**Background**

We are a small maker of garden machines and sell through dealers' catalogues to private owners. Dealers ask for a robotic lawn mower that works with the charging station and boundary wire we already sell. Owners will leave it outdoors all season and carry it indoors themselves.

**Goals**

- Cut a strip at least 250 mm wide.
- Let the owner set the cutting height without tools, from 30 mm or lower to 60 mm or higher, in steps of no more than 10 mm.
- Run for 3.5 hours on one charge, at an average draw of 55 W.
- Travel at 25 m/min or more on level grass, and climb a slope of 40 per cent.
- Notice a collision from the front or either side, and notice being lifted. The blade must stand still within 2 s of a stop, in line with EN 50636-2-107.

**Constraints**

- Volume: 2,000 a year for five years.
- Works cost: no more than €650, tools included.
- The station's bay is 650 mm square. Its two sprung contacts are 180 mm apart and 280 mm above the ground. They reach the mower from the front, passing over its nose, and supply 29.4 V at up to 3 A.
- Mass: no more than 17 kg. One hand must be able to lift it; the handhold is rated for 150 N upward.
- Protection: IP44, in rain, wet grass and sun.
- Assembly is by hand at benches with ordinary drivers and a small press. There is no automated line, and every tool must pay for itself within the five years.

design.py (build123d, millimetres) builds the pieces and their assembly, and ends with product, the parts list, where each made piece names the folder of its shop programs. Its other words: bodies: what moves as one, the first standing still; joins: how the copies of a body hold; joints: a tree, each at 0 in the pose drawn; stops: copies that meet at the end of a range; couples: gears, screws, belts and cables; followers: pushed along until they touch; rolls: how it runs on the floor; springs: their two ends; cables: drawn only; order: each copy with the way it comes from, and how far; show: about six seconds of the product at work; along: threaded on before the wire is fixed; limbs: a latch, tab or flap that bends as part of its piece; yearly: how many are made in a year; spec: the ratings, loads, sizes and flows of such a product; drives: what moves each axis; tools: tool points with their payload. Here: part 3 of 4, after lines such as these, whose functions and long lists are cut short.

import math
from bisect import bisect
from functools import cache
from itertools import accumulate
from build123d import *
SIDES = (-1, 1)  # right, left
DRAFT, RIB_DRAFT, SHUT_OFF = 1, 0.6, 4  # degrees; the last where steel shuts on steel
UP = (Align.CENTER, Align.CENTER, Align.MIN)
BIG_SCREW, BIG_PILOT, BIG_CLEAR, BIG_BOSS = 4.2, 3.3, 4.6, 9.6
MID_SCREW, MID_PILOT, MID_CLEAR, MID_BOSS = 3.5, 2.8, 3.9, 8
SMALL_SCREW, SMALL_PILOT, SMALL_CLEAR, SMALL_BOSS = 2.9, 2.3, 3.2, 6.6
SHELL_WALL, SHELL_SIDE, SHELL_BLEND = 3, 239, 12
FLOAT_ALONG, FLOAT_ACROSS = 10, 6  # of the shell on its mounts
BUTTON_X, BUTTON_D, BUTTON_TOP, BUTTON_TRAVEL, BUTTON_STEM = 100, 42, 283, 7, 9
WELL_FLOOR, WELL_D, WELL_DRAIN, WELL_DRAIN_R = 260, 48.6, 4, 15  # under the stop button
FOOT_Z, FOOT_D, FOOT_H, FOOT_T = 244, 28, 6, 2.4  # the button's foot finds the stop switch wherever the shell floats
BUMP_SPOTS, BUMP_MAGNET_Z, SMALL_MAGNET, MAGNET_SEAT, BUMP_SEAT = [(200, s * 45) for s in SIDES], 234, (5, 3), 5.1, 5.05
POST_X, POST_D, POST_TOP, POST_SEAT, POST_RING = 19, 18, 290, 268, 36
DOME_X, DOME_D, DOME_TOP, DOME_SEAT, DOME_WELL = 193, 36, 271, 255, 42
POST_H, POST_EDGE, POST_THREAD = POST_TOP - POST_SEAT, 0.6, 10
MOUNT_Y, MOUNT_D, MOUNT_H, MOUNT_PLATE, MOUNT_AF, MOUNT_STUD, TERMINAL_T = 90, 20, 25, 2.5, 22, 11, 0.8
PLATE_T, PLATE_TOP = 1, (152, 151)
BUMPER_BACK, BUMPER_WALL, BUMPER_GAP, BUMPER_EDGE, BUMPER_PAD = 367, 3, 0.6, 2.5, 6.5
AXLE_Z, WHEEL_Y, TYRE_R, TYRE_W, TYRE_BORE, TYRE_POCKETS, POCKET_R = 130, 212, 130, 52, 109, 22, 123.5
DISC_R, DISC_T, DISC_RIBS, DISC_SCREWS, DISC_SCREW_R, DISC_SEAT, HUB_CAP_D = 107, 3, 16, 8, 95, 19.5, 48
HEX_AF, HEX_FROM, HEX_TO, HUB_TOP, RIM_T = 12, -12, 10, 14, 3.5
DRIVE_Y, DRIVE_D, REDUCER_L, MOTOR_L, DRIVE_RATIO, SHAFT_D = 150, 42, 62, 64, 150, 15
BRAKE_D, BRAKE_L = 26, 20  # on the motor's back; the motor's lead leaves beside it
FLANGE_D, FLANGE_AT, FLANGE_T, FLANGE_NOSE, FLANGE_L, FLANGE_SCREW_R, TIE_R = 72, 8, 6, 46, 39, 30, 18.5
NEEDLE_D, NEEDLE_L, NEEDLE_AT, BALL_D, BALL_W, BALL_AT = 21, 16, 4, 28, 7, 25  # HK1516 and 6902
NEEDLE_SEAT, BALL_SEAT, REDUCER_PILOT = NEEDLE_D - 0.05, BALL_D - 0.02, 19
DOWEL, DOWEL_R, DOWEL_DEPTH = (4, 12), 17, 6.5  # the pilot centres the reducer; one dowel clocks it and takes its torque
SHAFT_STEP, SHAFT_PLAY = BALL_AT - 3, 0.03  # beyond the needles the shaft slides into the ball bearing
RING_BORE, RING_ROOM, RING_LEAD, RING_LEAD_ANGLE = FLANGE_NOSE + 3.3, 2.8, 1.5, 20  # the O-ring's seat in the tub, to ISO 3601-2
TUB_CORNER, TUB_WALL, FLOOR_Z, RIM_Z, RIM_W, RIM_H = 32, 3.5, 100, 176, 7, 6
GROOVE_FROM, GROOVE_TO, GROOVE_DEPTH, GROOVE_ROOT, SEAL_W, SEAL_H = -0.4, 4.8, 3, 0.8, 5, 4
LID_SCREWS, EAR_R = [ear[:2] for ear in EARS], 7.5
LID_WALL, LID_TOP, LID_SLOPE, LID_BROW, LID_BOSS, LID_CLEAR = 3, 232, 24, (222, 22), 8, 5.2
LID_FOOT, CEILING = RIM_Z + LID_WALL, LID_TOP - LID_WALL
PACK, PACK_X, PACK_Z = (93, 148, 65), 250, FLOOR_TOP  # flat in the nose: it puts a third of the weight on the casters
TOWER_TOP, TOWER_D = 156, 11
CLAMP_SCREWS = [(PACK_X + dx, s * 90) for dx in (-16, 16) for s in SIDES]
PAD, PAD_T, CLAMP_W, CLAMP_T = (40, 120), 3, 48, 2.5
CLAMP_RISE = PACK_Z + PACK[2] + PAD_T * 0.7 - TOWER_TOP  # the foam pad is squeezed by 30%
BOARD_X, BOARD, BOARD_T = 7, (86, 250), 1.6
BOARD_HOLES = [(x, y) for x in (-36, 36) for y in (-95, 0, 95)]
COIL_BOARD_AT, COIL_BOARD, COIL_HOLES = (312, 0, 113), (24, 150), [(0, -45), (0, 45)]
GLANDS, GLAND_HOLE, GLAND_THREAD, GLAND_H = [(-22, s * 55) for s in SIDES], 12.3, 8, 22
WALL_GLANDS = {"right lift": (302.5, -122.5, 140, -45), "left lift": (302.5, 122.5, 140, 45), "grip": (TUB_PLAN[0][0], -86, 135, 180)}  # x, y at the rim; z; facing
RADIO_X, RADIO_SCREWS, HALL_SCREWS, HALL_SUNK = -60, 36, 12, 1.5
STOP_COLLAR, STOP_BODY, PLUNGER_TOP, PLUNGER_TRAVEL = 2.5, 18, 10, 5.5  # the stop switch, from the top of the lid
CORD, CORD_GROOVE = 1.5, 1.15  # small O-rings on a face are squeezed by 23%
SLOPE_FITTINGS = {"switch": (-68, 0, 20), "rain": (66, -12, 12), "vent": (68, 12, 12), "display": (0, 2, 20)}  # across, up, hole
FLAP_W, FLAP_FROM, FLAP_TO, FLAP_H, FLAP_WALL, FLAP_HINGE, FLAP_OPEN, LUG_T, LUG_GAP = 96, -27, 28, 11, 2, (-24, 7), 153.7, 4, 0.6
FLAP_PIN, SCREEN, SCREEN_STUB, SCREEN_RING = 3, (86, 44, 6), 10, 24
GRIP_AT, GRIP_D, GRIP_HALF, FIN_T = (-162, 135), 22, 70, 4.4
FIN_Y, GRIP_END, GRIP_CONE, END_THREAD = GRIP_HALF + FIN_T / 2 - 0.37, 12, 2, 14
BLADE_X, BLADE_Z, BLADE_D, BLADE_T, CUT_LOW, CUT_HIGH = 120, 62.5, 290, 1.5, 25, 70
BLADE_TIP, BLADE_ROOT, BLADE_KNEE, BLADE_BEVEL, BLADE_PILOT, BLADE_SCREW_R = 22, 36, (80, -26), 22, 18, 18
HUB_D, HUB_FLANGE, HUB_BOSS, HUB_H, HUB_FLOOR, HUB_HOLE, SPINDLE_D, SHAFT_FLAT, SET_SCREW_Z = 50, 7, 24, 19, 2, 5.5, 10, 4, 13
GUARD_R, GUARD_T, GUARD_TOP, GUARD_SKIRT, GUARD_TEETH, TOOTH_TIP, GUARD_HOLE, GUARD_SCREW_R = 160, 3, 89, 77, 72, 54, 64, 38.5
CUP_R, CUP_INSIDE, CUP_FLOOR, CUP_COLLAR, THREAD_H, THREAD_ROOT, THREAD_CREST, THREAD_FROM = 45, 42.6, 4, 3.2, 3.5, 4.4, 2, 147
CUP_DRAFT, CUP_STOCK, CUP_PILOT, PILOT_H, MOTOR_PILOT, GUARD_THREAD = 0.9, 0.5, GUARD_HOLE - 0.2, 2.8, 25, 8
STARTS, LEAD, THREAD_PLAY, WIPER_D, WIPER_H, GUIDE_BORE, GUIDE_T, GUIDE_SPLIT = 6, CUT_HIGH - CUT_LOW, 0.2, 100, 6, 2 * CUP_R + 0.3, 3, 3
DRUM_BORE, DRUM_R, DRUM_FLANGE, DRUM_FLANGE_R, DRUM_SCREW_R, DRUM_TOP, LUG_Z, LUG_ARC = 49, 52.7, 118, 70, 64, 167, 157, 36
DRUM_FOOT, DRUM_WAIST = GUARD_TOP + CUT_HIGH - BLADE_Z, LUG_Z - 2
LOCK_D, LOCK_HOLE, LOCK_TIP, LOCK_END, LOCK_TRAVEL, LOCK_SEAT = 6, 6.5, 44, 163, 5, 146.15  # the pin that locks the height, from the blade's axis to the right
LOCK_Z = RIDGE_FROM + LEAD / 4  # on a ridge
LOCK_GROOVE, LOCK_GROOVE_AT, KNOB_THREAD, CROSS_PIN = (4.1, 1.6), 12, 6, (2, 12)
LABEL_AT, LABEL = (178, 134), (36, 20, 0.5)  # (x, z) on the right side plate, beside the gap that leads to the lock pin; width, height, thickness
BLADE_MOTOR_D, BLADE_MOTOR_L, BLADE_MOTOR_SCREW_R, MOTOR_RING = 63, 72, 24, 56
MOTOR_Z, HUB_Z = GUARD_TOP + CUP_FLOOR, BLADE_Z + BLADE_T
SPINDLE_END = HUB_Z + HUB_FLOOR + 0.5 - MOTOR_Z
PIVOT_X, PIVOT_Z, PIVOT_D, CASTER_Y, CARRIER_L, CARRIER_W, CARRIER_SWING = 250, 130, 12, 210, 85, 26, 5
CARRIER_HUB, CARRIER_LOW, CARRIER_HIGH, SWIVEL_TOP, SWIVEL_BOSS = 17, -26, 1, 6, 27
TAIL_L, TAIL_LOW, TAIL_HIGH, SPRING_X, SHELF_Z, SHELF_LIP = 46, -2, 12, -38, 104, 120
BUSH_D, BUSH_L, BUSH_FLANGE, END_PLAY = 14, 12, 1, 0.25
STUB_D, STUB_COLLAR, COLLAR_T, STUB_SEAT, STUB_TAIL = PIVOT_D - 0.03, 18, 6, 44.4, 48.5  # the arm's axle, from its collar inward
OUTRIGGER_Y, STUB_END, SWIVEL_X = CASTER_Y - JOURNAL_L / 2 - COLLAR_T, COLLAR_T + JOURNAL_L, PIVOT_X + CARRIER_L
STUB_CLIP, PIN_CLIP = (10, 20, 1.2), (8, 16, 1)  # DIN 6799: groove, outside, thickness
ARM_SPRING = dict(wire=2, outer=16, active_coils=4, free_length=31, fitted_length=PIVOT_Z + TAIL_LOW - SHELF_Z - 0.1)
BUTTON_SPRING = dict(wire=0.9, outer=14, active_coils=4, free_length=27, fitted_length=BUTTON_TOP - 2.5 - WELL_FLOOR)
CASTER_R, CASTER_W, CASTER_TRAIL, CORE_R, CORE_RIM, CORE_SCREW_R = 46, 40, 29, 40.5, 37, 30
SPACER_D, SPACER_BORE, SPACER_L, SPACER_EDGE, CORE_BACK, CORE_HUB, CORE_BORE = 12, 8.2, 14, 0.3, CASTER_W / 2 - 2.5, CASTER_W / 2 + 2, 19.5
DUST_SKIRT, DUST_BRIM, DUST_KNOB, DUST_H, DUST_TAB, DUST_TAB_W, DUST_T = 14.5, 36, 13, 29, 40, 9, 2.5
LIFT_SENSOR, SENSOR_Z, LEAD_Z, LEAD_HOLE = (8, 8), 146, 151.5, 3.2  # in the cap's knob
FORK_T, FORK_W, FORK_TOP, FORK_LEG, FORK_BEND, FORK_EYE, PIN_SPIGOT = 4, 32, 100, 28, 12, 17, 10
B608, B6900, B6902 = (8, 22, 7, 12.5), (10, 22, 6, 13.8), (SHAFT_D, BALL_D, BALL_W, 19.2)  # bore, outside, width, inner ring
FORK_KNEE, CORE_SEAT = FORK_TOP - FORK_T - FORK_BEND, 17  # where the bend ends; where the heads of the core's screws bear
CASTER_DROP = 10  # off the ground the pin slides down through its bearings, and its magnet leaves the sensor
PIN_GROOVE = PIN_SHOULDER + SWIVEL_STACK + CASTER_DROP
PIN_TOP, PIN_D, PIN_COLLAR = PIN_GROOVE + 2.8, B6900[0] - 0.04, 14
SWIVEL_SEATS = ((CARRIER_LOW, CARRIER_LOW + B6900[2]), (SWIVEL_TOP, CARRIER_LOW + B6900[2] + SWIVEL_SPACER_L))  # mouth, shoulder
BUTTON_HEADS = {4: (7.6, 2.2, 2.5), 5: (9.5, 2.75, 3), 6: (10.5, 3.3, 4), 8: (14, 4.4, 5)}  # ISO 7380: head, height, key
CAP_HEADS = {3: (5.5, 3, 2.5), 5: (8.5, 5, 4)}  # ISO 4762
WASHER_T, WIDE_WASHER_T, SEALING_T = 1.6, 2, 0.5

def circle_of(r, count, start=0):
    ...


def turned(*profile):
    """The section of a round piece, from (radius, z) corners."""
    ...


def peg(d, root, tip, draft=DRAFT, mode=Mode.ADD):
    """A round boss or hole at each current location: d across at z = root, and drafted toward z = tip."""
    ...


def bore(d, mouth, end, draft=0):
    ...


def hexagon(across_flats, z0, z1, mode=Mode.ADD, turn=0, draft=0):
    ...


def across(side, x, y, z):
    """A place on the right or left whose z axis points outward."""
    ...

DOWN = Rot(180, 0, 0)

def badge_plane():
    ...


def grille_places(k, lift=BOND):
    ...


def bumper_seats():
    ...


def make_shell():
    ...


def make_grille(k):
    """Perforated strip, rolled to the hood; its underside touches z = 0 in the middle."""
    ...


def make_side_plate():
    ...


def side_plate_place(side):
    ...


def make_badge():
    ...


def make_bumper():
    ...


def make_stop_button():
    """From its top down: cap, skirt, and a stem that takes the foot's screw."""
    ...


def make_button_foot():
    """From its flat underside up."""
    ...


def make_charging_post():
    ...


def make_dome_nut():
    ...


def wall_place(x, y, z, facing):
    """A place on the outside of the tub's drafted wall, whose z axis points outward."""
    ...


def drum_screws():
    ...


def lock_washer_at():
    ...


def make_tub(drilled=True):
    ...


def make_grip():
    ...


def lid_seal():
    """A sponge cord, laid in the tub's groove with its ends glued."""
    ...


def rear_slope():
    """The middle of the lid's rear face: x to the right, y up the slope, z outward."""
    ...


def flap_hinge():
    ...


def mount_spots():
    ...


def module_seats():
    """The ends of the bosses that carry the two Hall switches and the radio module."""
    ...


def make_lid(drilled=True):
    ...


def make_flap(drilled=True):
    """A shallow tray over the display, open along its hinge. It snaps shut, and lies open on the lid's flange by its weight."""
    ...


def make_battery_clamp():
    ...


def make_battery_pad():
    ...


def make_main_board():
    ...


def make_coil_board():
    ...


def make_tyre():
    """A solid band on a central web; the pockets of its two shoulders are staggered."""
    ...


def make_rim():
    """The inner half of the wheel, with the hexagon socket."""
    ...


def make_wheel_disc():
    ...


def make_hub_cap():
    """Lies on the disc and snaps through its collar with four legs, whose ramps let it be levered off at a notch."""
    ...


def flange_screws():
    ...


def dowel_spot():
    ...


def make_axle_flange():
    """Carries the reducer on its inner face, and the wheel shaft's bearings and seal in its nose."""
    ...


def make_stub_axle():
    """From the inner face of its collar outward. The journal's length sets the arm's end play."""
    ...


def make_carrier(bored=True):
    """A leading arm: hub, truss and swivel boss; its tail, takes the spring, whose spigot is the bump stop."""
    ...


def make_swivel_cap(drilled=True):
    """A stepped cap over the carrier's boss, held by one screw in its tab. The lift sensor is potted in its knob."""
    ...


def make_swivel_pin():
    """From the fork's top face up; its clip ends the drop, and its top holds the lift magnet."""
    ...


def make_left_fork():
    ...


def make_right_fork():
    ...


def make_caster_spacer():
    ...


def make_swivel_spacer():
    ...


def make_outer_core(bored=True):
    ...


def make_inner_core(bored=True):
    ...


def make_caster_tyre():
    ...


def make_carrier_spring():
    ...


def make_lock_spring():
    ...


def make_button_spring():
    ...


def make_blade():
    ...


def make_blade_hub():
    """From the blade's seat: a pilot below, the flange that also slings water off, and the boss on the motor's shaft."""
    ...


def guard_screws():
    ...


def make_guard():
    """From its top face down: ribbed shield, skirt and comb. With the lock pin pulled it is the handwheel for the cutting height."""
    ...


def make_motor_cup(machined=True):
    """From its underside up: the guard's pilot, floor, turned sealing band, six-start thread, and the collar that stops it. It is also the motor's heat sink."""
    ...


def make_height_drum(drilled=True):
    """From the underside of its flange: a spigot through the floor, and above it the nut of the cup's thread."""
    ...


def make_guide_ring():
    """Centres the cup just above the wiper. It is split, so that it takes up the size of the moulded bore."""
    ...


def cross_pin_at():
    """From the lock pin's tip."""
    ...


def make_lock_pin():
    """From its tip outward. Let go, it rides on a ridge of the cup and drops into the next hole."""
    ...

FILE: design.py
# ---------------------------------------------------------------- bought parts


def tapping_screw(d, length):
    head, high = 0.95 * d, 0.83 * d
    with BuildPart() as screw:
        revolve(turned((0, -length), (0.1 * d, -length), (d / 2, 0.8 * d - length), (d / 2, 0), (head, 0), (head, 0.58 * high), (0.65 * head, high), (0, high)), Axis.Z)
        with Locations(Pos(0, 0, high), Pos(0, 0, high) * Rot(0, 0, 90)):
            Box(d, 0.22 * d, high, mode=Mode.SUBTRACT)
    return screw.part


def button_screw(d, length):
    head, high, key = BUTTON_HEADS[d]
    with BuildPart() as screw:
        revolve(turned((0, -length), (d / 2 - 0.6, -length), (d / 2, 0.6 - length), (d / 2, 0), (head / 2, 0), (head / 2, 0.15 * high),
                       (0.4 * head, 0.6 * high), (0.24 * head, high), (0, high)), Axis.Z)
        hexagon(key, 0.4 * high, high, Mode.SUBTRACT)
    return screw.part


def cap_screw(d, length):
    head, high, key = CAP_HEADS[d]
    with BuildPart() as screw:
        peg(d, 0, -length, 0)
        peg(head, 0, high, 0)
        hexagon(key, 0.45 * high, high, Mode.SUBTRACT)
    return screw.part


def set_screw(d, length):
    with BuildPart() as screw:
        revolve(turned((0, -length), (d / 2 - 0.6, -length), (d / 2, 0.6 - length), (d / 2, 0), (0, 0)), Axis.Z)
        hexagon(d / 2, -2.3, 0, Mode.SUBTRACT)
    return screw.part


def ring(inside, outside, z1, z0=0):
    """A washer, sleeve, insert, dowel or magnet."""
    with BuildPart() as part:
        peg(outside, z0, z1, 0)
        if inside:
            bore(inside, z0, z1)
    return part.part


def nut(d, across_flats, high, collar=0):
    with BuildPart() as part:
        hexagon(across_flats, 0, high)
        if collar:
            peg(across_flats - 0.8, high, high + collar, 18)
        bore(d, 0, high + collar)
    return part.part


def o_ring(inside, cord):
    with BuildPart() as part:
        Torus((inside + cord) / 2, cord / 2)
    return part.part


def inner_ring(bearing):
    return ring(bearing[0], bearing[3], bearing[2])


def outer_ring(bearing):
    _, outside, wide, inner = bearing
    r, land = outside / 2, outside / 2 - 2
    with BuildPart() as part:
        revolve(turned((inner / 2 + 0.05, 0.3), (land, 0.3), (land, 0), (r, 0), (r, wide), (land, wide), (land, wide - 0.3), (inner / 2 + 0.05, wide - 0.3)), Axis.Z)
    return part.part


def e_clip(groove, outside, thick):
    with BuildPart() as clip:
        add(ring(groove, outside, thick))
        with Locations((outside / 2, 0)):
            Box(outside, 0.87 * groove, thick, align=UP, mode=Mode.SUBTRACT)
    return clip.part


def dowel(d, length):
    with BuildPart() as pin:
        Cylinder(d / 2, length, align=UP)
        chamfer(pin.edges().filter_by(GeomType.CIRCLE), d / 10)
    return pin.part


def thumb_screw():
    """DIN 464 M4."""
    with BuildPart() as screw:
        peg(4, 0, -KNOB_THREAD, 0)
        peg(8, 0, 6, 0)
        peg(16, 6, 9.5, 0)
        chamfer(screw.edges().filter_by(GeomType.CIRCLE).group_by(SortBy.RADIUS)[-1], 0.4)
    return screw.part


def lip_seal(shaft, outside, wide, grip):
    r, rim = shaft / 2 - grip, outside / 2
    with BuildPart() as seal:
        revolve(turned((rim, 0), (rim, wide), (r + 0.8, wide), (r, wide / 2), (r + 0.6, 1.5), (r + 1.8, 1.5), (r + 1.8, wide - 1.5), (rim - 1.4, wide - 1.5), (rim - 1.4, 0)), Axis.Z)
    return seal.part


def flanged_bush():
    with BuildPart() as bush:
        peg(BUSH_D, 0, -BUSH_L, 0)
        peg(20, 0, BUSH_FLANGE, 0)
        bore(PIVOT_D + 0.08, BUSH_FLANGE, -BUSH_L)
    return bush.part


def wheel_reducer():
    with BuildPart() as case:
        peg(DRIVE_D, 0, -REDUCER_L, 0)
        chamfer(case.edges().filter_by(GeomType.CIRCLE), 0.5)
        peg(REDUCER_PILOT - 0.04, 0, 2, 0)
        bore(SHAFT_D + 0.2, 2, -8)
        bore(30, -8, -18)
        bore(6.2, -18, -REDUCER_L)
        with Locations(dowel_spot()):
            bore(DOWEL[0] + 0.02, 0, -DOWEL_DEPTH)
        with PolarLocations(TIE_R, 4):
            bore(3, 0, -9)
    return case.part


def wheel_shaft():
    """The reducer's last planet carrier with its shaft; hexagon and M6 take the wheel."""
    hex_from, hex_to = (WHEEL_Y + z - DRIVE_Y for z in (HEX_FROM, HEX_TO))
    with BuildPart() as shaft:
        peg(29.8, -8.1, -17.9, 0)
        peg(SHAFT_D, -8.1, SHAFT_STEP, 0)
        peg(SHAFT_D - SHAFT_PLAY, SHAFT_STEP, hex_from - 2, 0)
        peg(SHAFT_D - SHAFT_PLAY, hex_from - 2, hex_from, 15)  # leads into the bearing and the seal
        hexagon(HEX_AF, hex_from, hex_to)
        bore(6, hex_to, hex_to - 16)
    return shaft.part


def wheel_motor():
    back = -REDUCER_L - MOTOR_L
    with BuildPart() as case:
        peg(DRIVE_D, -REDUCER_L, back + 12, 0)
        peg(DRIVE_D - 2, back + 12, back, 0)  # cap over the Hall sensors
        peg(BRAKE_D, back, back - BRAKE_L, 0)  # spring-applied brake
        bore(6.1, -REDUCER_L, back - BRAKE_L + 4)
        bore(22, -REDUCER_L - 8, back + 14)
    return case.part


def wheel_rotor():
    back = -REDUCER_L - MOTOR_L
    with BuildPart() as rotor:
        peg(6, -18.3, back - BRAKE_L + 4.1, 0)
        peg(21.4, -REDUCER_L - 8.1, back + 14.1, 0)
    return rotor.part


def blade_motor():
    with BuildPart() as case:
        peg(BLADE_MOTOR_D, 0, BLADE_MOTOR_L - 12, 0)
        peg(BLADE_MOTOR_D - 8, BLADE_MOTOR_L - 12, BLADE_MOTOR_L, 0)  # cap over the Hall sensors
        peg(MOTOR_PILOT, 0, -3, 0)
        bore(12.1, -3, BLADE_MOTOR_L - 8)
        bore(34, 10, BLADE_MOTOR_L - 18)
        with PolarLocations(BLADE_MOTOR_SCREW_R, 4):
            bore(5, 0, 10)
    return case.part


def blade_rotor():
    shoulder = HUB_Z + HUB_H - MOTOR_Z
    with BuildPart() as rotor:
        peg(12, shoulder, BLADE_MOTOR_L - 8.1, 0)
        peg(33.2, 10.1, BLADE_MOTOR_L - 18.1, 0)
        peg(SPINDLE_D - 0.02, shoulder, SPINDLE_END, 0)
        with Locations((SHAFT_FLAT + 2, 0, shoulder - 10)):
            Box(4, 10, 9, align=UP, mode=Mode.SUBTRACT)
        bore(5, SPINDLE_END, SPINDLE_END + 11)
    return rotor.part


def mount_plate(way):
    """One of the two hexagon ends of a rubber mount, with its M6 stud."""
    with BuildPart() as plate:
        hexagon(MOUNT_AF, 0, -way * MOUNT_PLATE, turn=30)
        peg(6, 0, way * (MOUNT_STUD if way > 0 else 9), 0)
    return plate.part

def mount_rubber():
    r, low, high = MOUNT_D / 2, MOUNT_PLATE, MOUNT_H - MOUNT_PLATE
    with BuildPart() as rubber:
        with BuildSketch(Plane.XZ):
            with BuildLine():
                Polyline((r, low), (0, low), (0, high), (r, high))
                ThreePointArc((r, high), (r - 4, MOUNT_H / 2), (r, low))
            make_face()
        revolve(axis=Axis.Z)
    return rubber.part


def ring_terminal():
    with BuildPart() as lug:
        peg(12, 0, TERMINAL_T, 0)
        with Locations((-10, 0, 0)):
            Box(12, 5, TERMINAL_T, align=UP)
        with Locations(Pos(-17, 0, TERMINAL_T - 2.2) * Rot(0, 90, 0)):
            Cylinder(2.1, 8)
        bore(6.4, 0, TERMINAL_T)
    return lug.part


def block(size, corner):
    with BuildPart() as case:
        Box(*size, align=UP)
        fillet(case.edges().filter_by(Axis.Z), corner)
    return case.part


def battery():
    with BuildPart() as pack:
        add(block(PACK, 6))
        fillet(pack.edges().group_by(Axis.Z)[0], 3)
    return pack.part


def eared_case(size, screw_y, z):
    """A potted unit on a flange with two screw holes; the flange's top face is at z = 0."""
    with BuildPart() as case:
        with BuildSketch():
            SlotCenterToCenter(2 * screw_y, 10, rotation=90)
        extrude(amount=-3)
        with Locations((0, 0, z)):
            Box(*size, align=UP)
        with Locations((0, screw_y), (0, -screw_y)):
            bore(SMALL_CLEAR, 0, -3)
    return case.part


def stop_switch():
    with BuildPart() as case:
        peg(12, 0, -STOP_BODY, 0)
        hexagon(17, 0, STOP_COLLAR)
        bore(6.1, STOP_COLLAR, -2)
        bore(8.2, -2, -PLUNGER_TRAVEL - 5)
    return case.part


def stop_plunger():
    head = STOP_COLLAR + PLUNGER_TRAVEL
    with BuildPart() as plunger:
        peg(8, -2, -4, 0)
        peg(6, -2, head, 0)
        peg(14, head, PLUNGER_TOP, 0)
    return plunger.part


def cable_gland():
    with BuildPart() as gland:
        peg(12, -GLAND_THREAD, 5.5, 0)
        hexagon(15, 0, 3.5)
        revolve(turned((0, 5.5), (8.4, 5.5), (8.4, 16), (6, GLAND_H), (0, GLAND_H)), Axis.Z)
        bore(4, -GLAND_THREAD, GLAND_H)
    return gland.part


def panel_plug(electrodes):
    """An M12 fitting for the lid: the membrane vent, or the rain sensor with its two pins."""
    with BuildPart() as plug:
        peg(12, 0, -9, 0)
        hexagon(17, 0, 6)
        if electrodes:
            with Locations((-3.5, 0), (3.5, 0)):
                peg(3, 6, 10, 0)
    return plug.part


def rocker_switch():
    with BuildPart() as switch:
        peg(23, 0, 2, 0)
        peg(17, 2, 5, 12)
        peg(20, 0, -17, 0)
        revolve(turned((9, -LID_WALL - 0.1), (10.6, -LID_WALL - 0.1), (10, -9), (9, -9)).rotate(Axis.Z, -15), Axis.Z, 30)
        revolve(turned((9, -LID_WALL - 0.1), (10.6, -LID_WALL - 0.1), (10, -9), (9, -9)).rotate(Axis.Z, 165), Axis.Z, 30)
    return switch.part


def touchscreen():
    with BuildPart() as screen:
        add(block(SCREEN, 3))
        with Locations((0, 0, 5.6)):
            Box(72, 36, 1, align=UP, mode=Mode.SUBTRACT)
        peg(20, 0, -SCREEN_STUB, 0)  # M20, with the socket in it
        revolve(turned(*[(SCREEN_RING / 2 + CORD / 2 + r, z) for r, z in ((-1, 0), (1, 0), (1, CORD_GROOVE), (-1, CORD_GROOVE))]), Axis.Z, mode=Mode.SUBTRACT)
    return screen.part


# ---------------------------------------------------------------- assembly

def at(places, *spots):
    """Each spot (a location, or a height along z) at each place."""
    return [place * (spot if isinstance(spot, Location) else Pos(0, 0, spot)) for place in places for spot in spots]


def copies(piece, places):
    return [place * piece for place in places]


def spots(points, z, turn=Location()):
    return [Pos(x, y, z) * turn for x, y in points]


if __name__ == "__main__":
    drives = [across(s, 0, DRIVE_Y, AXLE_Z) for s in SIDES]
    wheels = [across(s, 0, WHEEL_Y, AXLE_Z) for s in SIDES]
    pivots = [across(s, PIVOT_X, CASTER_Y, PIVOT_Z) for s in SIDES]
    carriers = [Pos(PIVOT_X, s * CASTER_Y, PIVOT_Z) for s in SIDES]
    swivels = [Pos(SWIVEL_X, s * CASTER_Y, 0) for s in SIDES]
    casters = [across(s, SWIVEL_X - CASTER_TRAIL, CASTER_Y, CASTER_R) for s in SIDES]
    spindle, slope, hinge = [Pos(BLADE_X, 0, 0)], rear_slope().location, flap_hinge()
    mounts = [Pos(spot) for spot in mount_spots()]
    fitting = {name: slope * Pos(u, v) for name, (u, v, _) in SLOPE_FITTINGS.items()}
    swivel_bearings = at(swivels, PIVOT_Z + CARRIER_LOW, PIVOT_Z + SWIVEL_SEATS[1][1])
    caster_bearings = at(casters, SPACER_L / 2, -SPACER_L / 2 - B608[2])
    big_screw, small_screw = tapping_screw(BIG_SCREW, 13), tapping_screw(SMALL_SCREW, 9.5)
    long_screw, end_screw = tapping_screw(BIG_SCREW, 16), button_screw(6, 16)
    wide_washer, locknut = ring(6.4, 18, WASHER_T), nut(12, 17, 4.5)
    magnet, fin_face, lock = ring(0, *SMALL_MAGNET), 2 * FIN_Y - GRIP_HALF + 0.03, across(-1, BLADE_X, 0, LOCK_Z)
    stubs, switch = [across(s, PIVOT_X, OUTRIGGER_Y, PIVOT_Z) for s in SIDES], Pos(BUTTON_X, 0, LID_TOP)
    outside = [wall_place(*spot) for spot in WALL_GLANDS.values()]
    inside = at(outside, Pos(0, 0, -TUB_WALL) * DOWN)

    assembly = Compound(children=[
        Pos() * make_tub(),  # Tub-1
        across(1, GRIP_AT[0], 0, GRIP_AT[1]) * make_grip(),  # Grip-1
        across(-1, GRIP_AT[0], fin_face + TERMINAL_T - 0.05, GRIP_AT[1]) * Rot(0, 180 - RIB_DRAFT, 0) * ring_terminal(),  # Grip terminal-1
        *copies(end_screw, [across(s, GRIP_AT[0], fin_face + TERMINAL_T * (s < 0), GRIP_AT[1]) for s in SIDES]),  # Grip screw
        *copies(cable_gland(), outside[:2] + inside[2:]),  # Wall gland
        *copies(locknut, inside[:2] + outside[2:]),  # Wall locknut
        Pos(0, 0, RIM_Z - GROOVE_DEPTH) * lid_seal(),  # Lid seal-1
        Pos() * make_lid(),  # Lid-1
        *copies(long_screw, spots(LID_SCREWS, LID_FOOT)),  # Lid screw
        fitting["display"] * touchscreen(),  # Touchscreen-1
        fitting["display"] * Pos(0, 0, CORD_GROOVE / 2) * o_ring(SCREEN_RING, CORD),  # Screen O-ring-1
        fitting["display"] * Pos(0, 0, -LID_WALL) * DOWN * nut(20, 26, 6),  # Screen nut-1
        slope * make_flap(),  # Flap-1
        *copies(ring(0, FLAP_PIN, 8), [across(s, hinge.X, FLAP_W / 2 + LUG_T - 7.6, hinge.Z) for s in SIDES]),  # Flap pin
        fitting["switch"] * rocker_switch(),  # Main switch-1
        fitting["rain"] * panel_plug(True),  # Rain sensor-1
        fitting["vent"] * panel_plug(False),  # Vent-1
        *copies(cable_gland(), spots(GLANDS, LID_TOP)),  # Gland
        *copies(locknut, spots(GLANDS, CEILING, DOWN) + at([fitting["rain"], fitting["vent"]], Pos(0, 0, -LID_WALL) * DOWN)),  # Locknut
        switch * stop_switch(),  # Stop switch-1
        switch * stop_plunger(),  # Stop plunger-1
        switch * Pos(0, 0, -LID_WALL) * DOWN * locknut,  # Switch nut-1
        *copies(eared_case((14, 14, LID_BOSS - 0.5), HALL_SCREWS, 0), spots(BUMP_SPOTS, CEILING - LID_BOSS + HALL_SUNK)),  # Bump switch
        Pos(RADIO_X, 0, CEILING - LID_BOSS) * eared_case((56, 60, 14), RADIO_SCREWS, -8),  # Radio module-1
        *copies(small_screw, [Pos(x, y, z - 3) * DOWN for x, y, z in module_seats()]),  # Module screw
        Pos(PACK_X, 0, PACK_Z) * battery(),  # Battery-1
        Pos(PACK_X, 0, TOWER_TOP + CLAMP_RISE - PAD_T) * make_battery_pad(),  # Battery pad-1
        Pos(PACK_X, 0, TOWER_TOP) * make_battery_clamp(),  # Battery clamp-1
        *copies(big_screw, spots(CLAMP_SCREWS, TOWER_TOP + CLAMP_T)),  # Clamp screw
        Pos(BOARD_X, 0, TOWER_TOP) * make_main_board(),  # Main board-1
        Pos(COIL_BOARD_AT) * make_coil_board(),  # Coil board-1
        *copies(small_screw, at([Pos(BOARD_X, 0, TOWER_TOP)], *spots(BOARD_HOLES, BOARD_T)) + at([Pos(COIL_BOARD_AT)], *spots(COIL_HOLES, BOARD_T))),  # Board screw

        *copies(ring(5, 6, 0, -8), at(drives, *spots(flange_screws(), FLANGE_AT))),  # Drive insert
        *copies(make_axle_flange(), drives),  # Axle flange
        *copies(o_ring(FLANGE_NOSE, 2), at(drives, FLANGE_AT - RING_LEAD - RING_ROOM / 2)),  # Flange O-ring
        *copies(cap_screw(5, 14), at(drives, *spots(flange_screws(), FLANGE_AT + FLANGE_T))),  # Flange screw
        *copies(ring(SHAFT_D + 0.04, NEEDLE_D, NEEDLE_L), at(drives, NEEDLE_AT)),  # Needle bearing
        *copies(outer_ring(B6902), at(drives, BALL_AT)),  # Axle bearing outer
        *copies(inner_ring(B6902), at(drives, BALL_AT)),  # Axle bearing inner
        *copies(lip_seal(SHAFT_D, BALL_D, FLANGE_L - BALL_AT - BALL_W, 0.3), at(drives, BALL_AT + BALL_W)),  # Shaft seal
        *copies(dowel(*DOWEL), at(drives, Pos(*dowel_spot(), -DOWEL[1] / 2))),  # Reducer dowel
        *copies(wheel_reducer(), drives),  # Wheel reducer
        *copies(wheel_shaft(), drives),  # Wheel shaft
        *copies(wheel_motor(), drives),  # Wheel motor
        *copies(wheel_rotor(), drives),  # Wheel rotor
        *copies(ring(3.2, 7, SEALING_T), at(drives, *spots(circle_of(TIE_R, 4), FLANGE_L))),  # Sealing washer
        *copies(cap_screw(3, 45), at(drives, *spots(circle_of(TIE_R, 4), FLANGE_L + SEALING_T))),  # Reducer screw
        *copies(make_rim(), wheels),  # Rim
        *copies(make_tyre(), wheels),  # Tyre
        *copies(make_wheel_disc(), wheels),  # Wheel disc
        *copies(long_screw, at(wheels, *spots(circle_of(DISC_SCREW_R, DISC_SCREWS), DISC_SEAT))),  # Disc screw
        *copies(wide_washer, at(wheels, HUB_TOP)),  # Wheel washer
        *copies(end_screw, at(wheels, HUB_TOP + WASHER_T)),  # Wheel bolt
        *copies(make_hub_cap(), at(wheels, TYRE_W / 2)),  # Hub cap

        Pos(BLADE_X, 0, DRUM_FLANGE) * make_height_drum(),  # Height drum-1
        Pos(BLADE_X, 0, DRUM_FLANGE - 0.8) * o_ring(106, 2),  # Drum O-ring-1
        Pos(BLADE_X, 0, DRUM_FOOT + WIPER_H) * DOWN * lip_seal(2 * CUP_R, WIPER_D + 0.4, WIPER_H, 0.6),  # Wiper-1
        Pos(BLADE_X, 0, DRUM_FOOT + WIPER_H) * make_guide_ring(),  # Guide ring-1
        *copies(long_screw, at(spindle, *spots(drum_screws(), DRUM_FLANGE + 3))),  # Drum screw
        lock * Pos(0, 0, LOCK_TIP) * make_lock_pin(),  # Lock pin-1
        lock * Pos(0, 0, LOCK_END - LOCK_GROOVE_AT - LOCK_GROOVE[1] / 2) * o_ring(4, 1.2),  # Lock O-ring-1
        lock * Pos(0, CROSS_PIN[1] / 2, LOCK_TIP + cross_pin_at()) * Rot(90, 0, 0) * dowel(*CROSS_PIN),  # Cross pin-1
        lock * Pos(0, 0, lock_washer_at() - WASHER_T) * wide_washer,  # Lock washer-1
        lock * Pos(0, 0, lock_washer_at()) * make_lock_spring(),  # Lock spring-1
        lock * Pos(0, 0, LOCK_END) * thumb_screw(),  # Lock knob-1
        side_plate_place(-1) * Pos(*LABEL_AT, PLATE_T) * block(LABEL, 2),  # Lock label-1
        Pos(BLADE_X, 0, GUARD_TOP) * make_motor_cup(),  # Motor cup-1
        Pos(BLADE_X, 0, MOTOR_Z - CORD_GROOVE / 2) * o_ring(MOTOR_RING, CORD),  # Motor O-ring-1
        Pos(BLADE_X, 0, MOTOR_Z) * blade_motor(),  # Blade motor-1
        Pos(BLADE_X, 0, MOTOR_Z) * blade_rotor(),  # Blade rotor-1
        *copies(button_screw(5, 12), at(spindle, *spots(circle_of(BLADE_MOTOR_SCREW_R, 4), GUARD_TOP, DOWN))),  # Motor screw
        Pos(BLADE_X, 0, GUARD_TOP) * make_guard(),  # Guard-1
        *copies(button_screw(4, 10), at(spindle, *spots(guard_screws(), GUARD_TOP - GUARD_T, DOWN))),  # Guard screw
        Pos(BLADE_X, 0, HUB_Z) * make_blade_hub(),  # Blade hub-1
        Pos(BLADE_X + SHAFT_FLAT + 8, 0, HUB_Z + SET_SCREW_Z) * Rot(0, 90, 0) * set_screw(5, 8),  # Hub set screw-1
        Pos(BLADE_X, 0, BLADE_Z) * DOWN * button_screw(5, 12),  # Hub screw-1
        Pos(BLADE_X, 0, BLADE_Z) * make_blade(),  # Blade-1
        *copies(button_screw(5, 8), at(spindle, *spots(circle_of(BLADE_SCREW_R, 4), BLADE_Z, DOWN))),  # Blade screw

        *copies(make_stub_axle(), stubs),  # Stub axle
        *copies(o_ring(PIVOT_D, CORD), at(stubs, -1.1)),  # Stub O-ring
        *copies(e_clip(*STUB_CLIP), [stub * Pos(0, 0, -STUB_SEAT - STUB_CLIP[2]) * Rot(0, 0, 90 * s) for s, stub in zip(SIDES, stubs)]),  # Stub clip
        *copies(wide_washer, at(stubs, STUB_END)),  # Pivot washer
        *copies(button_screw(6, 12), at(stubs, STUB_END + WASHER_T)),  # Pivot screw
        *copies(make_carrier(), carriers),  # Carrier
        *copies(flanged_bush(), at(pivots, CARRIER_W / 2, DOWN * Pos(0, 0, CARRIER_W / 2))),  # Pivot bush
        *copies(make_carrier_spring(), at(carriers, Pos(SPRING_X, 0, SHELF_Z - PIVOT_Z))),  # Carrier spring
        *copies(outer_ring(B6900), swivel_bearings),  # Swivel bearing outer
        *copies(inner_ring(B6900), swivel_bearings),  # Swivel bearing inner
        *copies(make_swivel_cap(), at(swivels, PIVOT_Z + CARRIER_HIGH)),  # Swivel cap
        *copies(small_screw, at(swivels, Pos(-DUST_TAB, 0, PIVOT_Z + CARRIER_HIGH + DUST_T))),  # Cap screw
        *copies(ring(0, *LIFT_SENSOR), at(swivels, SENSOR_Z)),  # Lift sensor
        *copies(make_swivel_pin(), at(swivels, FORK_TOP)),  # Swivel pin
        *copies(e_clip(*PIN_CLIP), at(swivels, FORK_TOP + PIN_GROOVE)),  # Swivel clip
        *copies(magnet, at(swivels, FORK_TOP + PIN_TOP - SMALL_MAGNET[1])),  # Lift magnet
        swivels[0] * make_right_fork(),  # Right fork-1
        swivels[1] * make_left_fork(),  # Left fork-1
        *copies(ring(8.4, 24, WIDE_WASHER_T), at(casters, FORK_LEG + FORK_T)),  # Axle washer
        *copies(button_screw(8, 60), at(casters, FORK_LEG + FORK_T + WIDE_WASHER_T)),  # Caster axle
        *copies(make_caster_spacer(), at(casters, FORK_LEG - SPACER_L, -SPACER_L / 2)),  # Caster spacer
        *copies(make_swivel_spacer(), at(swivels, PIVOT_Z + SWIVEL_SEATS[0][1])),  # Swivel spacer
        *copies(nut(8, 13, 6.8, 2.4), at(casters, DOWN * Pos(0, 0, SPACER_L / 2 + B608[2]))),  # Axle nut
        *copies(inner_ring(B608), caster_bearings),  # Caster bearing inner
        *copies(outer_ring(B608), caster_bearings),  # Caster bearing outer
        *copies(make_outer_core(), casters),  # Outer core
        *copies(make_inner_core(), at(casters, DOWN)),  # Inner core
        *copies(make_caster_tyre(), casters),  # Caster tyre
        *copies(tapping_screw(MID_SCREW, 25), at(casters, *spots(circle_of(CORE_SCREW_R, 4), CORE_SEAT))),  # Core screw

        *copies(ring(6, 7, 0, -10), mounts),  # Mount insert
        *copies(mount_plate(-1), mounts),  # Mount foot
        *copies(mount_rubber(), mounts),  # Mount rubber
        *copies(mount_plate(1), at(mounts, MOUNT_H)),  # Mount head
        *copies(ring_terminal(), at(mounts[:2], MOUNT_H)),  # Ring terminal
        Pos() * make_shell(),  # Shell-1
        *copies(make_charging_post(), [Pos(POST_X, s * MOUNT_Y, POST_SEAT) for s in SIDES]),  # Charging post
        *copies(make_dome_nut(), [Pos(DOME_X, s * MOUNT_Y, DOME_SEAT) for s in SIDES]),  # Dome nut
        Pos() * make_bumper(),  # Bumper-1
        *copies(tapping_screw(MID_SCREW, 16), at(bumper_seats(), DOWN * Pos(0, 0, BUMPER_PAD))),  # Bumper screw
        *copies(make_grille(0), grille_places(0)),  # Grille A
        *copies(make_grille(1), grille_places(1)),  # Grille B
        *copies(make_grille(2), grille_places(2)),  # Grille C
        *copies(make_grille(3), grille_places(3)),  # Grille D
        *copies(make_grille(4), grille_places(4)),  # Grille E
        *copies(make_side_plate(), [side_plate_place(s) for s in SIDES]),  # Side plate
        badge_plane().location * make_badge(),  # Badge-1
        *copies(magnet, spots(BUMP_SPOTS, BUMP_MAGNET_Z)),  # Bump magnet
        Pos(BUTTON_X, 0, BUTTON_TOP) * make_stop_button(),  # Stop button-1
        Pos(BUTTON_X, 0, WELL_FLOOR) * make_button_spring(),  # Button spring-1
        Pos(BUTTON_X, 0, FOOT_Z) * make_button_foot(),  # Button foot-1
        Pos(BUTTON_X, 0, FOOT_Z + FOOT_H - FOOT_T) * DOWN * big_screw,  # Button screw-1
    ])


# ---------------------------------------------------------------- product

HANDS = {-1: "right", 1: "left"}
ABOVE, BELOW, AHEAD, BEHIND = [0, 0, 1], [0, 0, -1], [1, 0, 0], [-1, 0, 0]
GEARMOTOR = "brushless motor 42 mm, 24 V 35 W, Hall sensors, with three-stage planetary reducer 150:1 and spring-applied brake 0.06 N m, 6 W to release and 1.5 W to hold"
SPINDLE_MOTOR = "brushless motor 63 mm, 24 V 70 W 3500 rpm, 0.9 ohm, rated for short-circuit braking, Hall sensors, two sealed ball bearings, IP54 at its flange"
SEALED_608, SEALED_6900 = "sealed ball bearing 608-2RS, 8 x 22 x 7", "sealed ball bearing 6900-2RS, 10 x 22 x 6"
HALL_RATING = "open drain, low with a magnet, on at 32 mT and off at 26, 3.3 V 5 mA"
STOP_SWITCH = "sealed plunger switch M12, IP67, sprung contact that is forced open after 1.5 mm, 30 V 1 A"
RUBBER_MOUNT = "waisted chloroprene rubber mount 20 x 25, 40 Shore A, 2.5 N/mm in shear, hexagon ends with M6 studs"


def every(name, count):
    return [f"{name}-{k + 1}" for k in range(count)]


def on(side, *names, each=1):
    """The copies of these pieces on one side; those on the right come first."""
    return [f"{name}-{k + 1 + each * (side > 0)}" for name in names for k in range(each)]


def made(name, material, finish, **more):
    return {name: {"folder": name.lower().replace(" ", "_"), "material": material, "finish": finish, **more}}


def bought(what, *names, **more):
    return {name: {"bought": what, **more} for name in names}


def stainless(what, *names):
    return bought(what, *names, material="stainless steel 304", finish="stainless steel")


def thread(d, pitch, z0, z1, male=False, xy=(0, 0)):
    return {"male": male, "d": d, "pitch": pitch, "from": [*xy, z0], "to": [*xy, z1]}


def put(names, way, travel=30):
    return {"put": [names] if isinstance(names, str) else names, "from": list(way), "travel": travel}


def group(name, first, *steps):
    return {"group": name, "steps": [{"put": first}, *steps]}


def fork(side):
    return f"{HANDS[side].capitalize()} fork-1"


pieces = {
    **made("Shell", "ASA", "gloss black plastic"),
    **made("Bumper", "ASA", "#2a2a2c plastic"),
    **{name: piece for letter in "ABCDE" for name, piece in made(f"Grille {letter}", "aluminium 5052-H32", "aluminium").items()},
    **made("Side plate", "aluminium 5052-H32", "#9a9ca4 paint"),
    **made("Badge", "aluminium 5052-H32", "#9a9ca4 paint"),
    **made("Stop button", "ASA", "#d8222c plastic"),
    **made("Button foot", "ASA", "#232325 plastic"),
    **made("Button spring", "stainless steel 304", "stainless steel"),
    **made("Charging post", "stainless steel 303", "stainless steel", threads=[thread(6, 1, -SHELL_WALL, POST_THREAD)]),
    **made("Dome nut", "aluminium 6061-T6", "polished aluminium", threads=[thread(6, 1, 0, POST_THREAD - 1)]),
    **made("Tub", "PP-GF30", "#232325 plastic"),
    **made("Grip", "aluminium 6061-T6", "black anodised aluminium"),
    **made("Lid", "PC-ABS", "#232325 plastic"),
    **made("Flap", "ASA", "#232325 plastic"),
    **made("Battery clamp", "PA6-GF30", "#232325 plastic"),
    **made("Battery pad", "foam", "dark grey foam"),
    **made("Main board", "FR4", "green plastic"),
    **made("Coil board", "FR4", "green plastic"),
    **made("Axle flange", "aluminium 6061-T6", "aluminium"),
    **made("Rim", "PA6-GF30", "#232325 plastic"),
    **made("Tyre", "rubber EPDM", "black rubber"),
    **made("Wheel disc", "ASA", "#303032 plastic"),
    **made("Hub cap", "PP", "#303032 plastic"),
    **made("Height drum", "PA6-GF30", "#232325 plastic"),
    **made("Guide ring", "acetal (POM)", "#232325 plastic"),
    **made("Motor cup", "aluminium A380", "aluminium", threads=[thread(4, 0.7, 0, GUARD_THREAD, xy=p) for p in guard_screws()]),
    **made("Lock pin", "stainless steel 303", "stainless steel"),
    **made("Lock spring", "stainless steel 304", "stainless steel"),
    **made("Guard", "PP-GF30", "#232325 plastic"),
    **made("Blade hub", "aluminium 6061-T6", "aluminium"),
    **made("Blade", "stainless steel 420", "stainless steel"),
    **made("Stub axle", "stainless steel 303", "stainless steel"),
    **made("Carrier", "PA6-GF30", "#232325 plastic"),
    **made("Carrier spring", "stainless steel 304", "stainless steel"),
    **made("Swivel cap", "ASA", "gloss black plastic"),
    **made("Swivel pin", "stainless steel 304", "stainless steel"),
    **made("Right fork", "stainless steel 304", "stainless steel"),
    **made("Left fork", "stainless steel 304", "stainless steel"),
    **made("Caster spacer", "aluminium 6061-T6", "black anodised aluminium"),
    **made("Swivel spacer", "aluminium 6061-T6", "black anodised aluminium"),
    **made("Outer core", "PA6-GF30", "#232325 plastic"),
    **made("Inner core", "PA6-GF30", "#232325 plastic"),
    **made("Caster tyre", "rubber EPDM", "black rubber"),

    **bought(GEARMOTOR, "Wheel reducer", material="steel", finish="blackened steel", grams=430, threads=[thread(3, 0.5, 0, -9, xy=p) for p in circle_of(TIE_R, 4)]),
    **bought(GEARMOTOR, "Wheel shaft", material="stainless steel 420", finish="stainless steel", grams=140,
             threads=[thread(6, 1, WHEEL_Y + HEX_TO - DRIVE_Y, WHEEL_Y + HEX_TO - DRIVE_Y - 16)]),
    **bought(GEARMOTOR, "Wheel motor", material="steel", finish="zinc steel", grams=430),
    **bought(GEARMOTOR, "Wheel rotor", material="steel", finish="steel", grams=120),
    **bought(SPINDLE_MOTOR, "Blade motor", material="steel", finish="zinc steel", grams=760, threads=[thread(5, 0.8, 0, 10, xy=p) for p in circle_of(BLADE_MOTOR_SCREW_R, 4)]),
    **bought(SPINDLE_MOTOR, "Blade rotor", material="stainless steel 420", finish="stainless steel", grams=320, threads=[thread(5, 0.8, SPINDLE_END, SPINDLE_END + 11)]),
    **bought("lithium-ion battery pack 25.9 V 10.5 Ah, with protection board and thermistor", "Battery", material="PVC", finish="#1f5fbf plastic", grams=1200),
    **bought("sealed touchscreen module 3.2 inch, 5 V 1 W, serial, on an M20 stub", "Touchscreen", material="PC", finish="black plastic", grams=55,
             threads=[thread(20, 1.5, 0, -SCREEN_STUB, True)]),
    **bought("gland locknut M20 x 1.5", "Screen nut", material="PA6", finish="black plastic", grams=2, threads=[thread(20, 1.5, 0, 6)]),
    **bought("GNSS, cellular and Bluetooth module with antennas, 5 V 2 W", "Radio module", material="ABS", finish="grey plastic", grams=70),
    **bought(f"potted Hall switch on a flange, {HALL_RATING}", "Bump switch", material="PA6", finish="black plastic", grams=6),
    **bought(f"potted Hall switch 8 x 8 with side lead, IP67, {HALL_RATING}", "Lift sensor", material="PA6", finish="black plastic", grams=1),
    **bought(STOP_SWITCH, "Stop switch", material="PA6", finish="black plastic", grams=6, threads=[thread(12, 1.5, 0, -10, True)]),
    **bought(STOP_SWITCH, "Stop plunger", material="acetal (POM)", finish="black plastic", grams=1),
    **bought("rain sensor with two electrodes, M12 with sealing ring, 3.3 V", "Rain sensor", material="PA6", finish="black plastic", grams=5, threads=[thread(12, 1.5, 0, -9, True)]),
    **bought("membrane vent M12 with sealing ring", "Vent", material="PA6", finish="black plastic", grams=3, threads=[thread(12, 1.5, 0, -9, True)]),
    **bought("sealed round rocker switch 20 mm with panel gasket, 30 V 16 A", "Main switch", material="PA6", finish="black plastic", grams=7),
    **bought("GLAND M12", "Gland", "Wall gland", finish="black plastic"),
    **bought("gland locknut M12 x 1.5", "Locknut", "Wall locknut", "Switch nut", material="PA6", finish="black plastic", grams=1, threads=[thread(12, 1.5, 0, 4.5)]),
    **bought("crimp ring terminal M6, 1.5 mm2, 15 A", "Ring terminal", "Grip terminal", material="copper", finish="tin", grams=2),
    **bought(RUBBER_MOUNT, "Mount foot", material="stainless steel 304", finish="stainless steel", grams=10, threads=[thread(6, 1, 0, -9, True)]),
    **bought(RUBBER_MOUNT, "Mount rubber", material="rubber CR", finish="black rubber", grams=4),
    **bought(RUBBER_MOUNT, "Mount head", material="stainless steel 304", finish="stainless steel", grams=10, threads=[thread(6, 1, 0, MOUNT_STUD, True)]),
    **bought("needle bearing HK1516", "Needle bearing", material="steel", finish="steel", grams=15),
    **bought("BEARING 6902", "Axle bearing outer", "Axle bearing inner"),
    **bought(SEALED_608, "Caster bearing outer", material="steel", finish="steel", grams=9),
    **bought(SEALED_608, "Caster bearing inner", material="steel", finish="steel", grams=3),
    **bought(SEALED_6900, "Swivel bearing outer", material="steel", finish="steel", grams=7),
    **bought(SEALED_6900, "Swivel bearing inner", material="steel", finish="steel", grams=3),
    **bought("flanged polymer plain bush 12 x 14 x 12", "Pivot bush", material="acetal (POM)", finish="grey plastic", grams=1),
    **bought("radial shaft seal 15 x 28 x 7", "Shaft seal", material="rubber NBR", finish="black rubber", grams=5),
    **bought(f"wiper ring {2 * CUP_R} x {WIPER_D} x {WIPER_H}", "Wiper", material="rubber NBR", finish="black rubber", grams=8),
    **bought(f"ORING {FLANGE_NOSE}x2", "Flange O-ring"),
    **bought("ORING 106x2", "Drum O-ring"),
    **bought(f"ORING {PIVOT_D}x{CORD}", "Stub O-ring"),
    **bought(f"ORING {MOTOR_RING}x{CORD}", "Motor O-ring"),
    **bought(f"ORING {SCREEN_RING}x{CORD}", "Screen O-ring"),
    **bought("ORING 4x1.2", "Lock O-ring"),
    **bought(f"closed-cell EPDM sponge cord {SEAL_W} x {SEAL_H}", "Lid seal", material="foam", finish="dark grey foam", grams=6),
    **bought("aluminium sealing washer DIN 7603, 3.2 x 7 x 0.5", "Sealing washer", material="aluminium 1050-H14", finish="aluminium"),
    **bought("MAGNET 5x3", "Lift magnet", "Bump magnet"),
    **bought("self-adhesive printed label 36 x 20, for outdoors: press stop, wait for the blade, then pull the lock pin", "Lock label", material="PC", finish="#e8c020 plastic", grams=1),

    **bought("knurled thumb screw DIN 464, M4 x 6", "Lock knob", material="stainless steel 303", finish="stainless steel", threads=[thread(4, 0.7, 0, -KNOB_THREAD, True)]),
    **bought("ISO2338 4x12", "Reducer dowel"),
    **stainless("ISO2338 2x12", "Cross pin"),
    **stainless("DIN6799 10", "Stub clip"),
    **stainless("DIN6799 8", "Swivel clip"),
    **bought("INSERT M5x8", "Drive insert"),
    **bought("INSERT M6x10", "Mount insert"),
    **stainless("grooved pin ISO 8745, 3 x 8", "Flap pin"),
    **stainless("TAPPING 4.2x16", "Lid screw", "Disc screw", "Drum screw"),
    **stainless("TAPPING 4.2x13", "Clamp screw", "Button screw"),
    **stainless("TAPPING 3.5x16", "Bumper screw"),
    **stainless("TAPPING 3.5x25", "Core screw"),
    **stainless("TAPPING 2.9x9.5", "Module screw", "Board screw", "Cap screw"),
    **stainless("ISO4762 M5x14", "Flange screw"),
    **stainless("ISO4762 M3x45", "Reducer screw"),
    **stainless("ISO7380 M8x60", "Caster axle"),
    **stainless("ISO7380 M6x16", "Grip screw", "Wheel bolt"),
    **stainless("ISO7380 M6x12", "Pivot screw"),
    **stainless("ISO7380 M5x12", "Motor screw", "Hub screw"),
    **stainless("ISO7380 M4x10", "Guard screw"),
    **stainless("ISO7380 M5x8", "Blade screw"),
    **stainless("ISO4026 M5x8", "Hub set screw"),
    **stainless("ISO7040 M8", "Axle nut"),
    **stainless("large washer ISO 7093, 6.4 x 18 x 1.6", "Wheel washer", "Pivot washer", "Lock washer"),
    **stainless("large washer ISO 7093, 8.4 x 24 x 2", "Axle washer"),
}

grilles = [name for letter in "ABCDE" for name in every(f"Grille {letter}", 2)]
rubber_ends = [([x, y, z + MOUNT_PLATE], [x, y, z + MOUNT_H - MOUNT_PLATE]) for x, y, z in mount_spots()]
bodies = {
    "chassis": ["Tub-1"],
    "cutter": ["Motor cup-1", "Motor O-ring-1", "Blade motor-1", "Guard-1", *every("Motor screw", 4), *every("Guard screw", 4)],
    "blade": ["Blade rotor-1", "Blade hub-1", "Hub set screw-1", "Hub screw-1", "Blade-1", *every("Blade screw", 4)],
    "mount": ["Mount rubber-1"],
    "shell": ["Shell-1", "Bumper-1", "Badge-1", "Lock label-1", "Button spring-1", *grilles, *every("Mount head", 4), *every("Bumper screw", 4),
              *[name for s in SIDES for name in on(s, "Side plate", "Bump magnet", "Ring terminal", "Charging post", "Dome nut")]],
    "stop button": ["Stop button-1", "Button foot-1", "Button screw-1"],
    "plunger": ["Stop plunger-1"],
    "lock pin": ["Lock pin-1", "Lock O-ring-1", "Cross pin-1", "Lock washer-1", "Lock knob-1"],
    "flap": ["Flap-1"],
}
joints = [
    {"name": "cutting height", "type": "screw", "on": "chassis", "moves": "cutter", "at": [BLADE_X, 0, LUG_Z], "axis": ABOVE, "pitch": LEAD,
     "range": [(z - BLADE_Z) * 360 / LEAD for z in (CUT_LOW, CUT_HIGH)], "after": {"lock": LOCK_TRAVEL}, "holds_by": ["Lock pin-1", "Motor cup-1"]},
    {"name": "blade", "type": "hinge", "on": "cutter", "moves": "blade", "at": [BLADE_X, 0, MOTOR_Z], "axis": BELOW},
    {"name": "lock", "type": "slide", "on": "chassis", "moves": "lock pin", "at": [BLADE_X, -LOCK_SEAT, LOCK_Z], "axis": [0, -1, 0], "range": [0, LOCK_TRAVEL]},
    {"name": "bump along", "type": "slide", "on": "chassis", "moves": "mount", "at": rubber_ends[0][0], "axis": AHEAD, "range": [-FLOAT_ALONG, FLOAT_ALONG],
     "flexes": "Mount rubber-1"},
    {"name": "bump across", "type": "slide", "on": "mount", "moves": "shell", "at": rubber_ends[0][1], "axis": [0, 1, 0], "range": [-FLOAT_ACROSS, FLOAT_ACROSS],
     "flexes": "Mount rubber-1"},
    {"name": "stop", "type": "slide", "on": "shell", "moves": "stop button", "at": [BUTTON_X, 0, BUTTON_TOP], "axis": BELOW, "range": [0, BUTTON_TRAVEL]},
    {"name": "stop plunger", "type": "slide", "on": "chassis", "moves": "plunger", "at": [BUTTON_X, 0, LID_TOP], "axis": BELOW, "range": [0, PLUNGER_TRAVEL]},
    {"name": "flap", "type": "hinge", "on": "chassis", "moves": "flap", "at": list(flap_hinge()), "axis": [0, -1, 0], "range": [0, FLAP_OPEN], "holds_by": ["Flap-1", "Lid-1"]},
]
stops = [
    {"joint": "cutting height", "at": joints[0]["range"][0], "between": ["Motor cup-1", "Height drum-1"]},
    {"joint": "cutting height", "at": joints[0]["range"][1], "between": ["Guard-1", "Height drum-1"]},
    {"joint": "lock", "at": 0, "between": ["Lock knob-1", "Tub-1"]},
    {"joint": "lock", "at": LOCK_TRAVEL, "between": ["Lock washer-1", "Tub-1"]},
    *[{"joint": name, "at": s * end, "between": ["Shell-1", "Lid-1"]} for name, end in (("bump along", FLOAT_ALONG), ("bump across", FLOAT_ACROSS)) for s in SIDES],
    *[{"joint": "stop plunger", "at": end, "between": ["Stop plunger-1", "Stop switch-1"]} for end in (0, PLUNGER_TRAVEL)],
    {"joint": "stop", "at": 0, "between": ["Button foot-1", "Shell-1"]},
    {"joint": "stop", "at": BUTTON_TRAVEL, "between": ["Stop button-1", "Shell-1"]},
    *[{"joint": "flap", "at": end, "between": ["Flap-1", "Lid-1"]} for end in (0, FLAP_OPEN)],
]
joins = [
    *[[name, "Shell-1", "glue"] for name in (*grilles, *every("Side plate", 2), "Badge-1", *every("Bump magnet", 2))],
    *[[name, "Tub-1", "press"] for name in every("Drive insert", 8)],
    *[[name, "Lid-1", "press"] for name in (*every("Mount insert", 4), *every("Flap pin", 2))],
    ["Lock label-1", "Side plate-1", "glue"], ["Main switch-1", "Lid-1", "snap"], ["Battery pad-1", "Battery clamp-1", "glue"], ["Wiper-1", "Height drum-1", "press"], ["Cross pin-1", "Lock pin-1", "press"],
]
locked = [(name, "Blade hub-1") for name in (*every("Blade screw", 4), "Hub set screw-1")] + [("Hub screw-1", "Blade rotor-1"), ("Lock knob-1", "Lock pin-1")]
locked += [(name, "Motor cup-1") for name in every("Guard screw", 4)] + list(zip(every("Mount foot", 4), every("Mount insert", 4)))
locked += [(name, "Blade motor-1") for name in every("Motor screw", 4)] + list(zip(every("Flange screw", 8), every("Drive insert", 8)))
for s in SIDES:
    locked += [on(s, "Wheel bolt", "Wheel shaft"), on(s, "Pivot screw", "Stub axle"), (*on(s, "Grip screw"), "Grip-1")]
    locked += [(name, *on(s, "Wheel reducer")) for name in on(s, "Reducer screw", each=4)]
joins += [[*pair, "glue"] for pair in locked]
springs = [{"copy": "Button spring-1", "from": ["shell", [BUTTON_X, 0, WELL_FLOOR]], "to": ["stop button", [BUTTON_X, 0, WELL_FLOOR + BUTTON_SPRING["fitted_length"]]]}]
springs += [{"copy": "Lock spring-1", "from": ["chassis", [BLADE_X, -LOCK_SEAT, LOCK_Z]], "to": ["lock pin", [BLADE_X, -lock_washer_at(), LOCK_Z]]}]
springs += [{"copy": name, "from": ["chassis", foot], "to": ["shell", head]} for name, (foot, head) in zip(every("Mount rubber", 4)[1:], rubber_ends[1:])]
# Its windings are shorted to stop it: 0.0016 kg m2 x 0.9 ohm / (0.061 N m/A)2 is a time constant of 0.4 s
drives = [{"joint": "blade", "by": ["Blade motor-1", "Blade rotor-1"], "rated": 0.17, "peak": 0.34, "speed": 3500 * 6, "brake": False}]
couples, drive_steps, caster_steps, wheel_steps = [], [], [], []

for s, hand in HANDS.items():
    out, inward, y = [0, s, 0], [0, -s, 0], s * CASTER_Y
    wheel, rotor, carrier, swivel, drop, caster = (f"{hand} {name}" for name in ("wheel", "rotor", "carrier", "swivel", "drop", "caster"))
    bushes, spacers = on(s, "Pivot bush", each=2), on(s, "Caster spacer", each=2)
    swivel_rings, caster_rings = (list(zip(on(s, f"{name} outer", each=2), on(s, f"{name} inner", each=2))) for name in ("Swivel bearing", "Caster bearing"))
    bodies |= {
        wheel: on(s, "Wheel shaft", "Axle bearing inner", "Rim", "Tyre", "Wheel disc", "Wheel washer", "Wheel bolt", "Hub cap") + on(s, "Disc screw", each=DISC_SCREWS),
        rotor: on(s, "Wheel rotor"),
        carrier: on(s, "Carrier", "Swivel cap", "Cap screw", "Lift sensor") + on(s, "Pivot bush", "Swivel bearing outer", each=2),
        swivel: on(s, "Swivel spacer") + on(s, "Swivel bearing inner", each=2),
        drop: [fork(s), *on(s, "Swivel pin", "Swivel clip", "Lift magnet", "Axle washer", "Caster axle", "Axle nut"), *on(s, "Caster bearing inner", "Caster spacer", each=2)],
        caster: on(s, "Outer core", "Inner core", "Caster tyre") + on(s, "Caster bearing outer", each=2) + on(s, "Core screw", each=4),
    }
    joints += [
        {"name": wheel, "type": "hinge", "on": "chassis", "moves": wheel, "at": [0, s * WHEEL_Y, AXLE_Z], "axis": [0, 1, 0]},
        {"name": rotor, "type": "hinge", "on": "chassis", "moves": rotor, "at": [0, s * (DRIVE_Y - REDUCER_L), AXLE_Z], "axis": [0, 1, 0]},
        {"name": carrier, "type": "hinge", "on": "chassis", "moves": carrier, "at": [PIVOT_X, y, PIVOT_Z], "axis": [0, -1, 0], "range": [0, CARRIER_SWING]},
        {"name": swivel, "type": "hinge", "on": carrier, "moves": swivel, "at": [SWIVEL_X, y, PIVOT_Z], "axis": ABOVE},
        # The ground holds the fork up; it falls by its own weight when the nose is lifted
        {"name": drop, "type": "slide", "on": swivel, "moves": drop, "at": [SWIVEL_X, y, PIVOT_Z], "axis": BELOW, "range": [0, CASTER_DROP], "lifted": True, "holds_by": "load"},
        {"name": caster, "type": "hinge", "on": drop, "moves": caster, "at": [SWIVEL_X - CASTER_TRAIL, y, CASTER_R], "axis": [0, 1, 0]},
    ]
    stops += [{"joint": carrier, "at": end, "between": [*on(s, "Carrier"), "Tub-1"]} for end in (0, CARRIER_SWING)]
    stops += [{"joint": drop, "at": end, "between": [*on(s, name), rings[1]]} for end, name, rings in zip((0, CASTER_DROP), ("Swivel pin", "Swivel clip"), swivel_rings)]
    couples += [{"follows": rotor, "drive": wheel, "ratio": DRIVE_RATIO, "between": on(s, "Wheel rotor", "Wheel shaft"), "unit": True}]
    # 0.06 N m rated and 0.14 peak at 5400 rpm, through 150:1 at 73%: 36 rpm, 29 m/min
    drives += [{"joint": wheel, "by": on(s, "Wheel motor", "Wheel rotor"), "rated": 6.5, "peak": 15, "speed": 216, "brake": True}]
    springs += [{"copy": on(s, "Carrier spring")[0], "from": ["chassis", [PIVOT_X + SPRING_X, y, SHELF_Z]],
                 "to": [carrier, [PIVOT_X + SPRING_X, y, SHELF_Z + ARM_SPRING["fitted_length"]]]}]
    joins += [
        *[[*on(s, name, "Axle flange"), "press"] for name in ("Needle bearing", "Axle bearing outer", "Shaft seal", "Reducer dowel")],
        [*on(s, "Axle bearing inner", "Wheel shaft"), "glue"],  # medium-strength retaining compound, which a puller undoes
        [*on(s, "Hub cap", "Wheel disc"), "snap"],
        *[[name, *on(s, "Carrier"), "press"] for name in on(s, "Pivot bush", "Swivel bearing outer", each=2)],
        [*on(s, "Lift magnet", "Swivel pin"), "glue"], [*on(s, "Lift sensor", "Swivel cap"), "glue"],
        [*on(s, "Swivel pin"), fork(s), "weld"],  # TIG, round the spigot from below
        *[[rings[0], core, "press"] for rings, core in zip(caster_rings, on(s, "Outer core", "Inner core"))],
    ]
    drive_steps += [
        put(on(s, "Drive insert", each=4), out),
        # Both bearings are pressed into the bare flange, which lies on the anvil; the gearmotor's shaft then slides through them, and the seal follows
        group(f"{hand} drive", on(s, "Axle flange"), put(on(s, "Needle bearing"), out, 40), put(on(s, "Axle bearing outer", "Axle bearing inner"), out),
              put(on(s, "Flange O-ring"), inward), put(on(s, "Reducer dowel"), inward),
              put(on(s, "Wheel reducer", "Wheel shaft", "Wheel motor", "Wheel rotor"), inward, 80), put(on(s, "Sealing washer", each=4), out),
              put(on(s, "Reducer screw", each=4), out, 50), put(on(s, "Shaft seal"), out, 45)),
        put(f"@{hand} drive", out, 160), put(on(s, "Flange screw", each=4), out),
    ]
    caster_steps += [
        group(f"{hand} caster wheel", on(s, "Inner core"), put(on(s, "Caster tyre"), out, 45), put(on(s, "Outer core"), out), put(on(s, "Core screw", each=4), out),
              put(list(caster_rings[1]), inward), put(spacers[1], out, 35), put(list(caster_rings[0]), out), put(spacers[0], out)),
        group(f"{hand} fork", [fork(s)], put(on(s, "Swivel pin"), ABOVE), put(f"@{hand} caster wheel", inward, 60), put(on(s, "Axle washer"), out),
              put(on(s, "Caster axle"), out, 65), put(on(s, "Axle nut"), inward)),
        group(f"{hand} cap", on(s, "Swivel cap"), put(on(s, "Lift sensor"), BELOW)),
        group(f"{hand} arm", on(s, "Carrier"), put(bushes[0], out), put(bushes[1], inward), put(list(swivel_rings[0]), BELOW),
              put(on(s, "Swivel spacer"), ABOVE), put(list(swivel_rings[1]), ABOVE),
              put(f"@{hand} fork", BELOW, 50), put(on(s, "Swivel clip"), BEHIND, 15), put(on(s, "Lift magnet"), ABOVE),
              put(f"@{hand} cap", ABOVE), put(on(s, "Cap screw"), ABOVE), put(on(s, "Carrier spring"), BELOW)),
        put(on(s, "Stub O-ring"), out), put(on(s, "Stub axle"), out, 55), put(on(s, "Stub clip"), ABOVE, 55),
        put(f"@{hand} arm", out, 70), put(on(s, "Pivot washer"), out), put(on(s, "Pivot screw"), out),
    ]
    wheel_steps += [
        group(f"{hand} drive wheel", on(s, "Rim"), put(on(s, "Tyre"), out, 50), put(on(s, "Wheel disc"), out), put(on(s, "Disc screw", each=DISC_SCREWS), out)),
        put(f"@{hand} drive wheel", out, 50), put(on(s, "Wheel washer"), out), put(on(s, "Wheel bolt"), out), put(on(s, "Hub cap"), out),
    ]

slope_out, slope_in = list(rear_slope().z_dir), list(-rear_slope().z_dir)
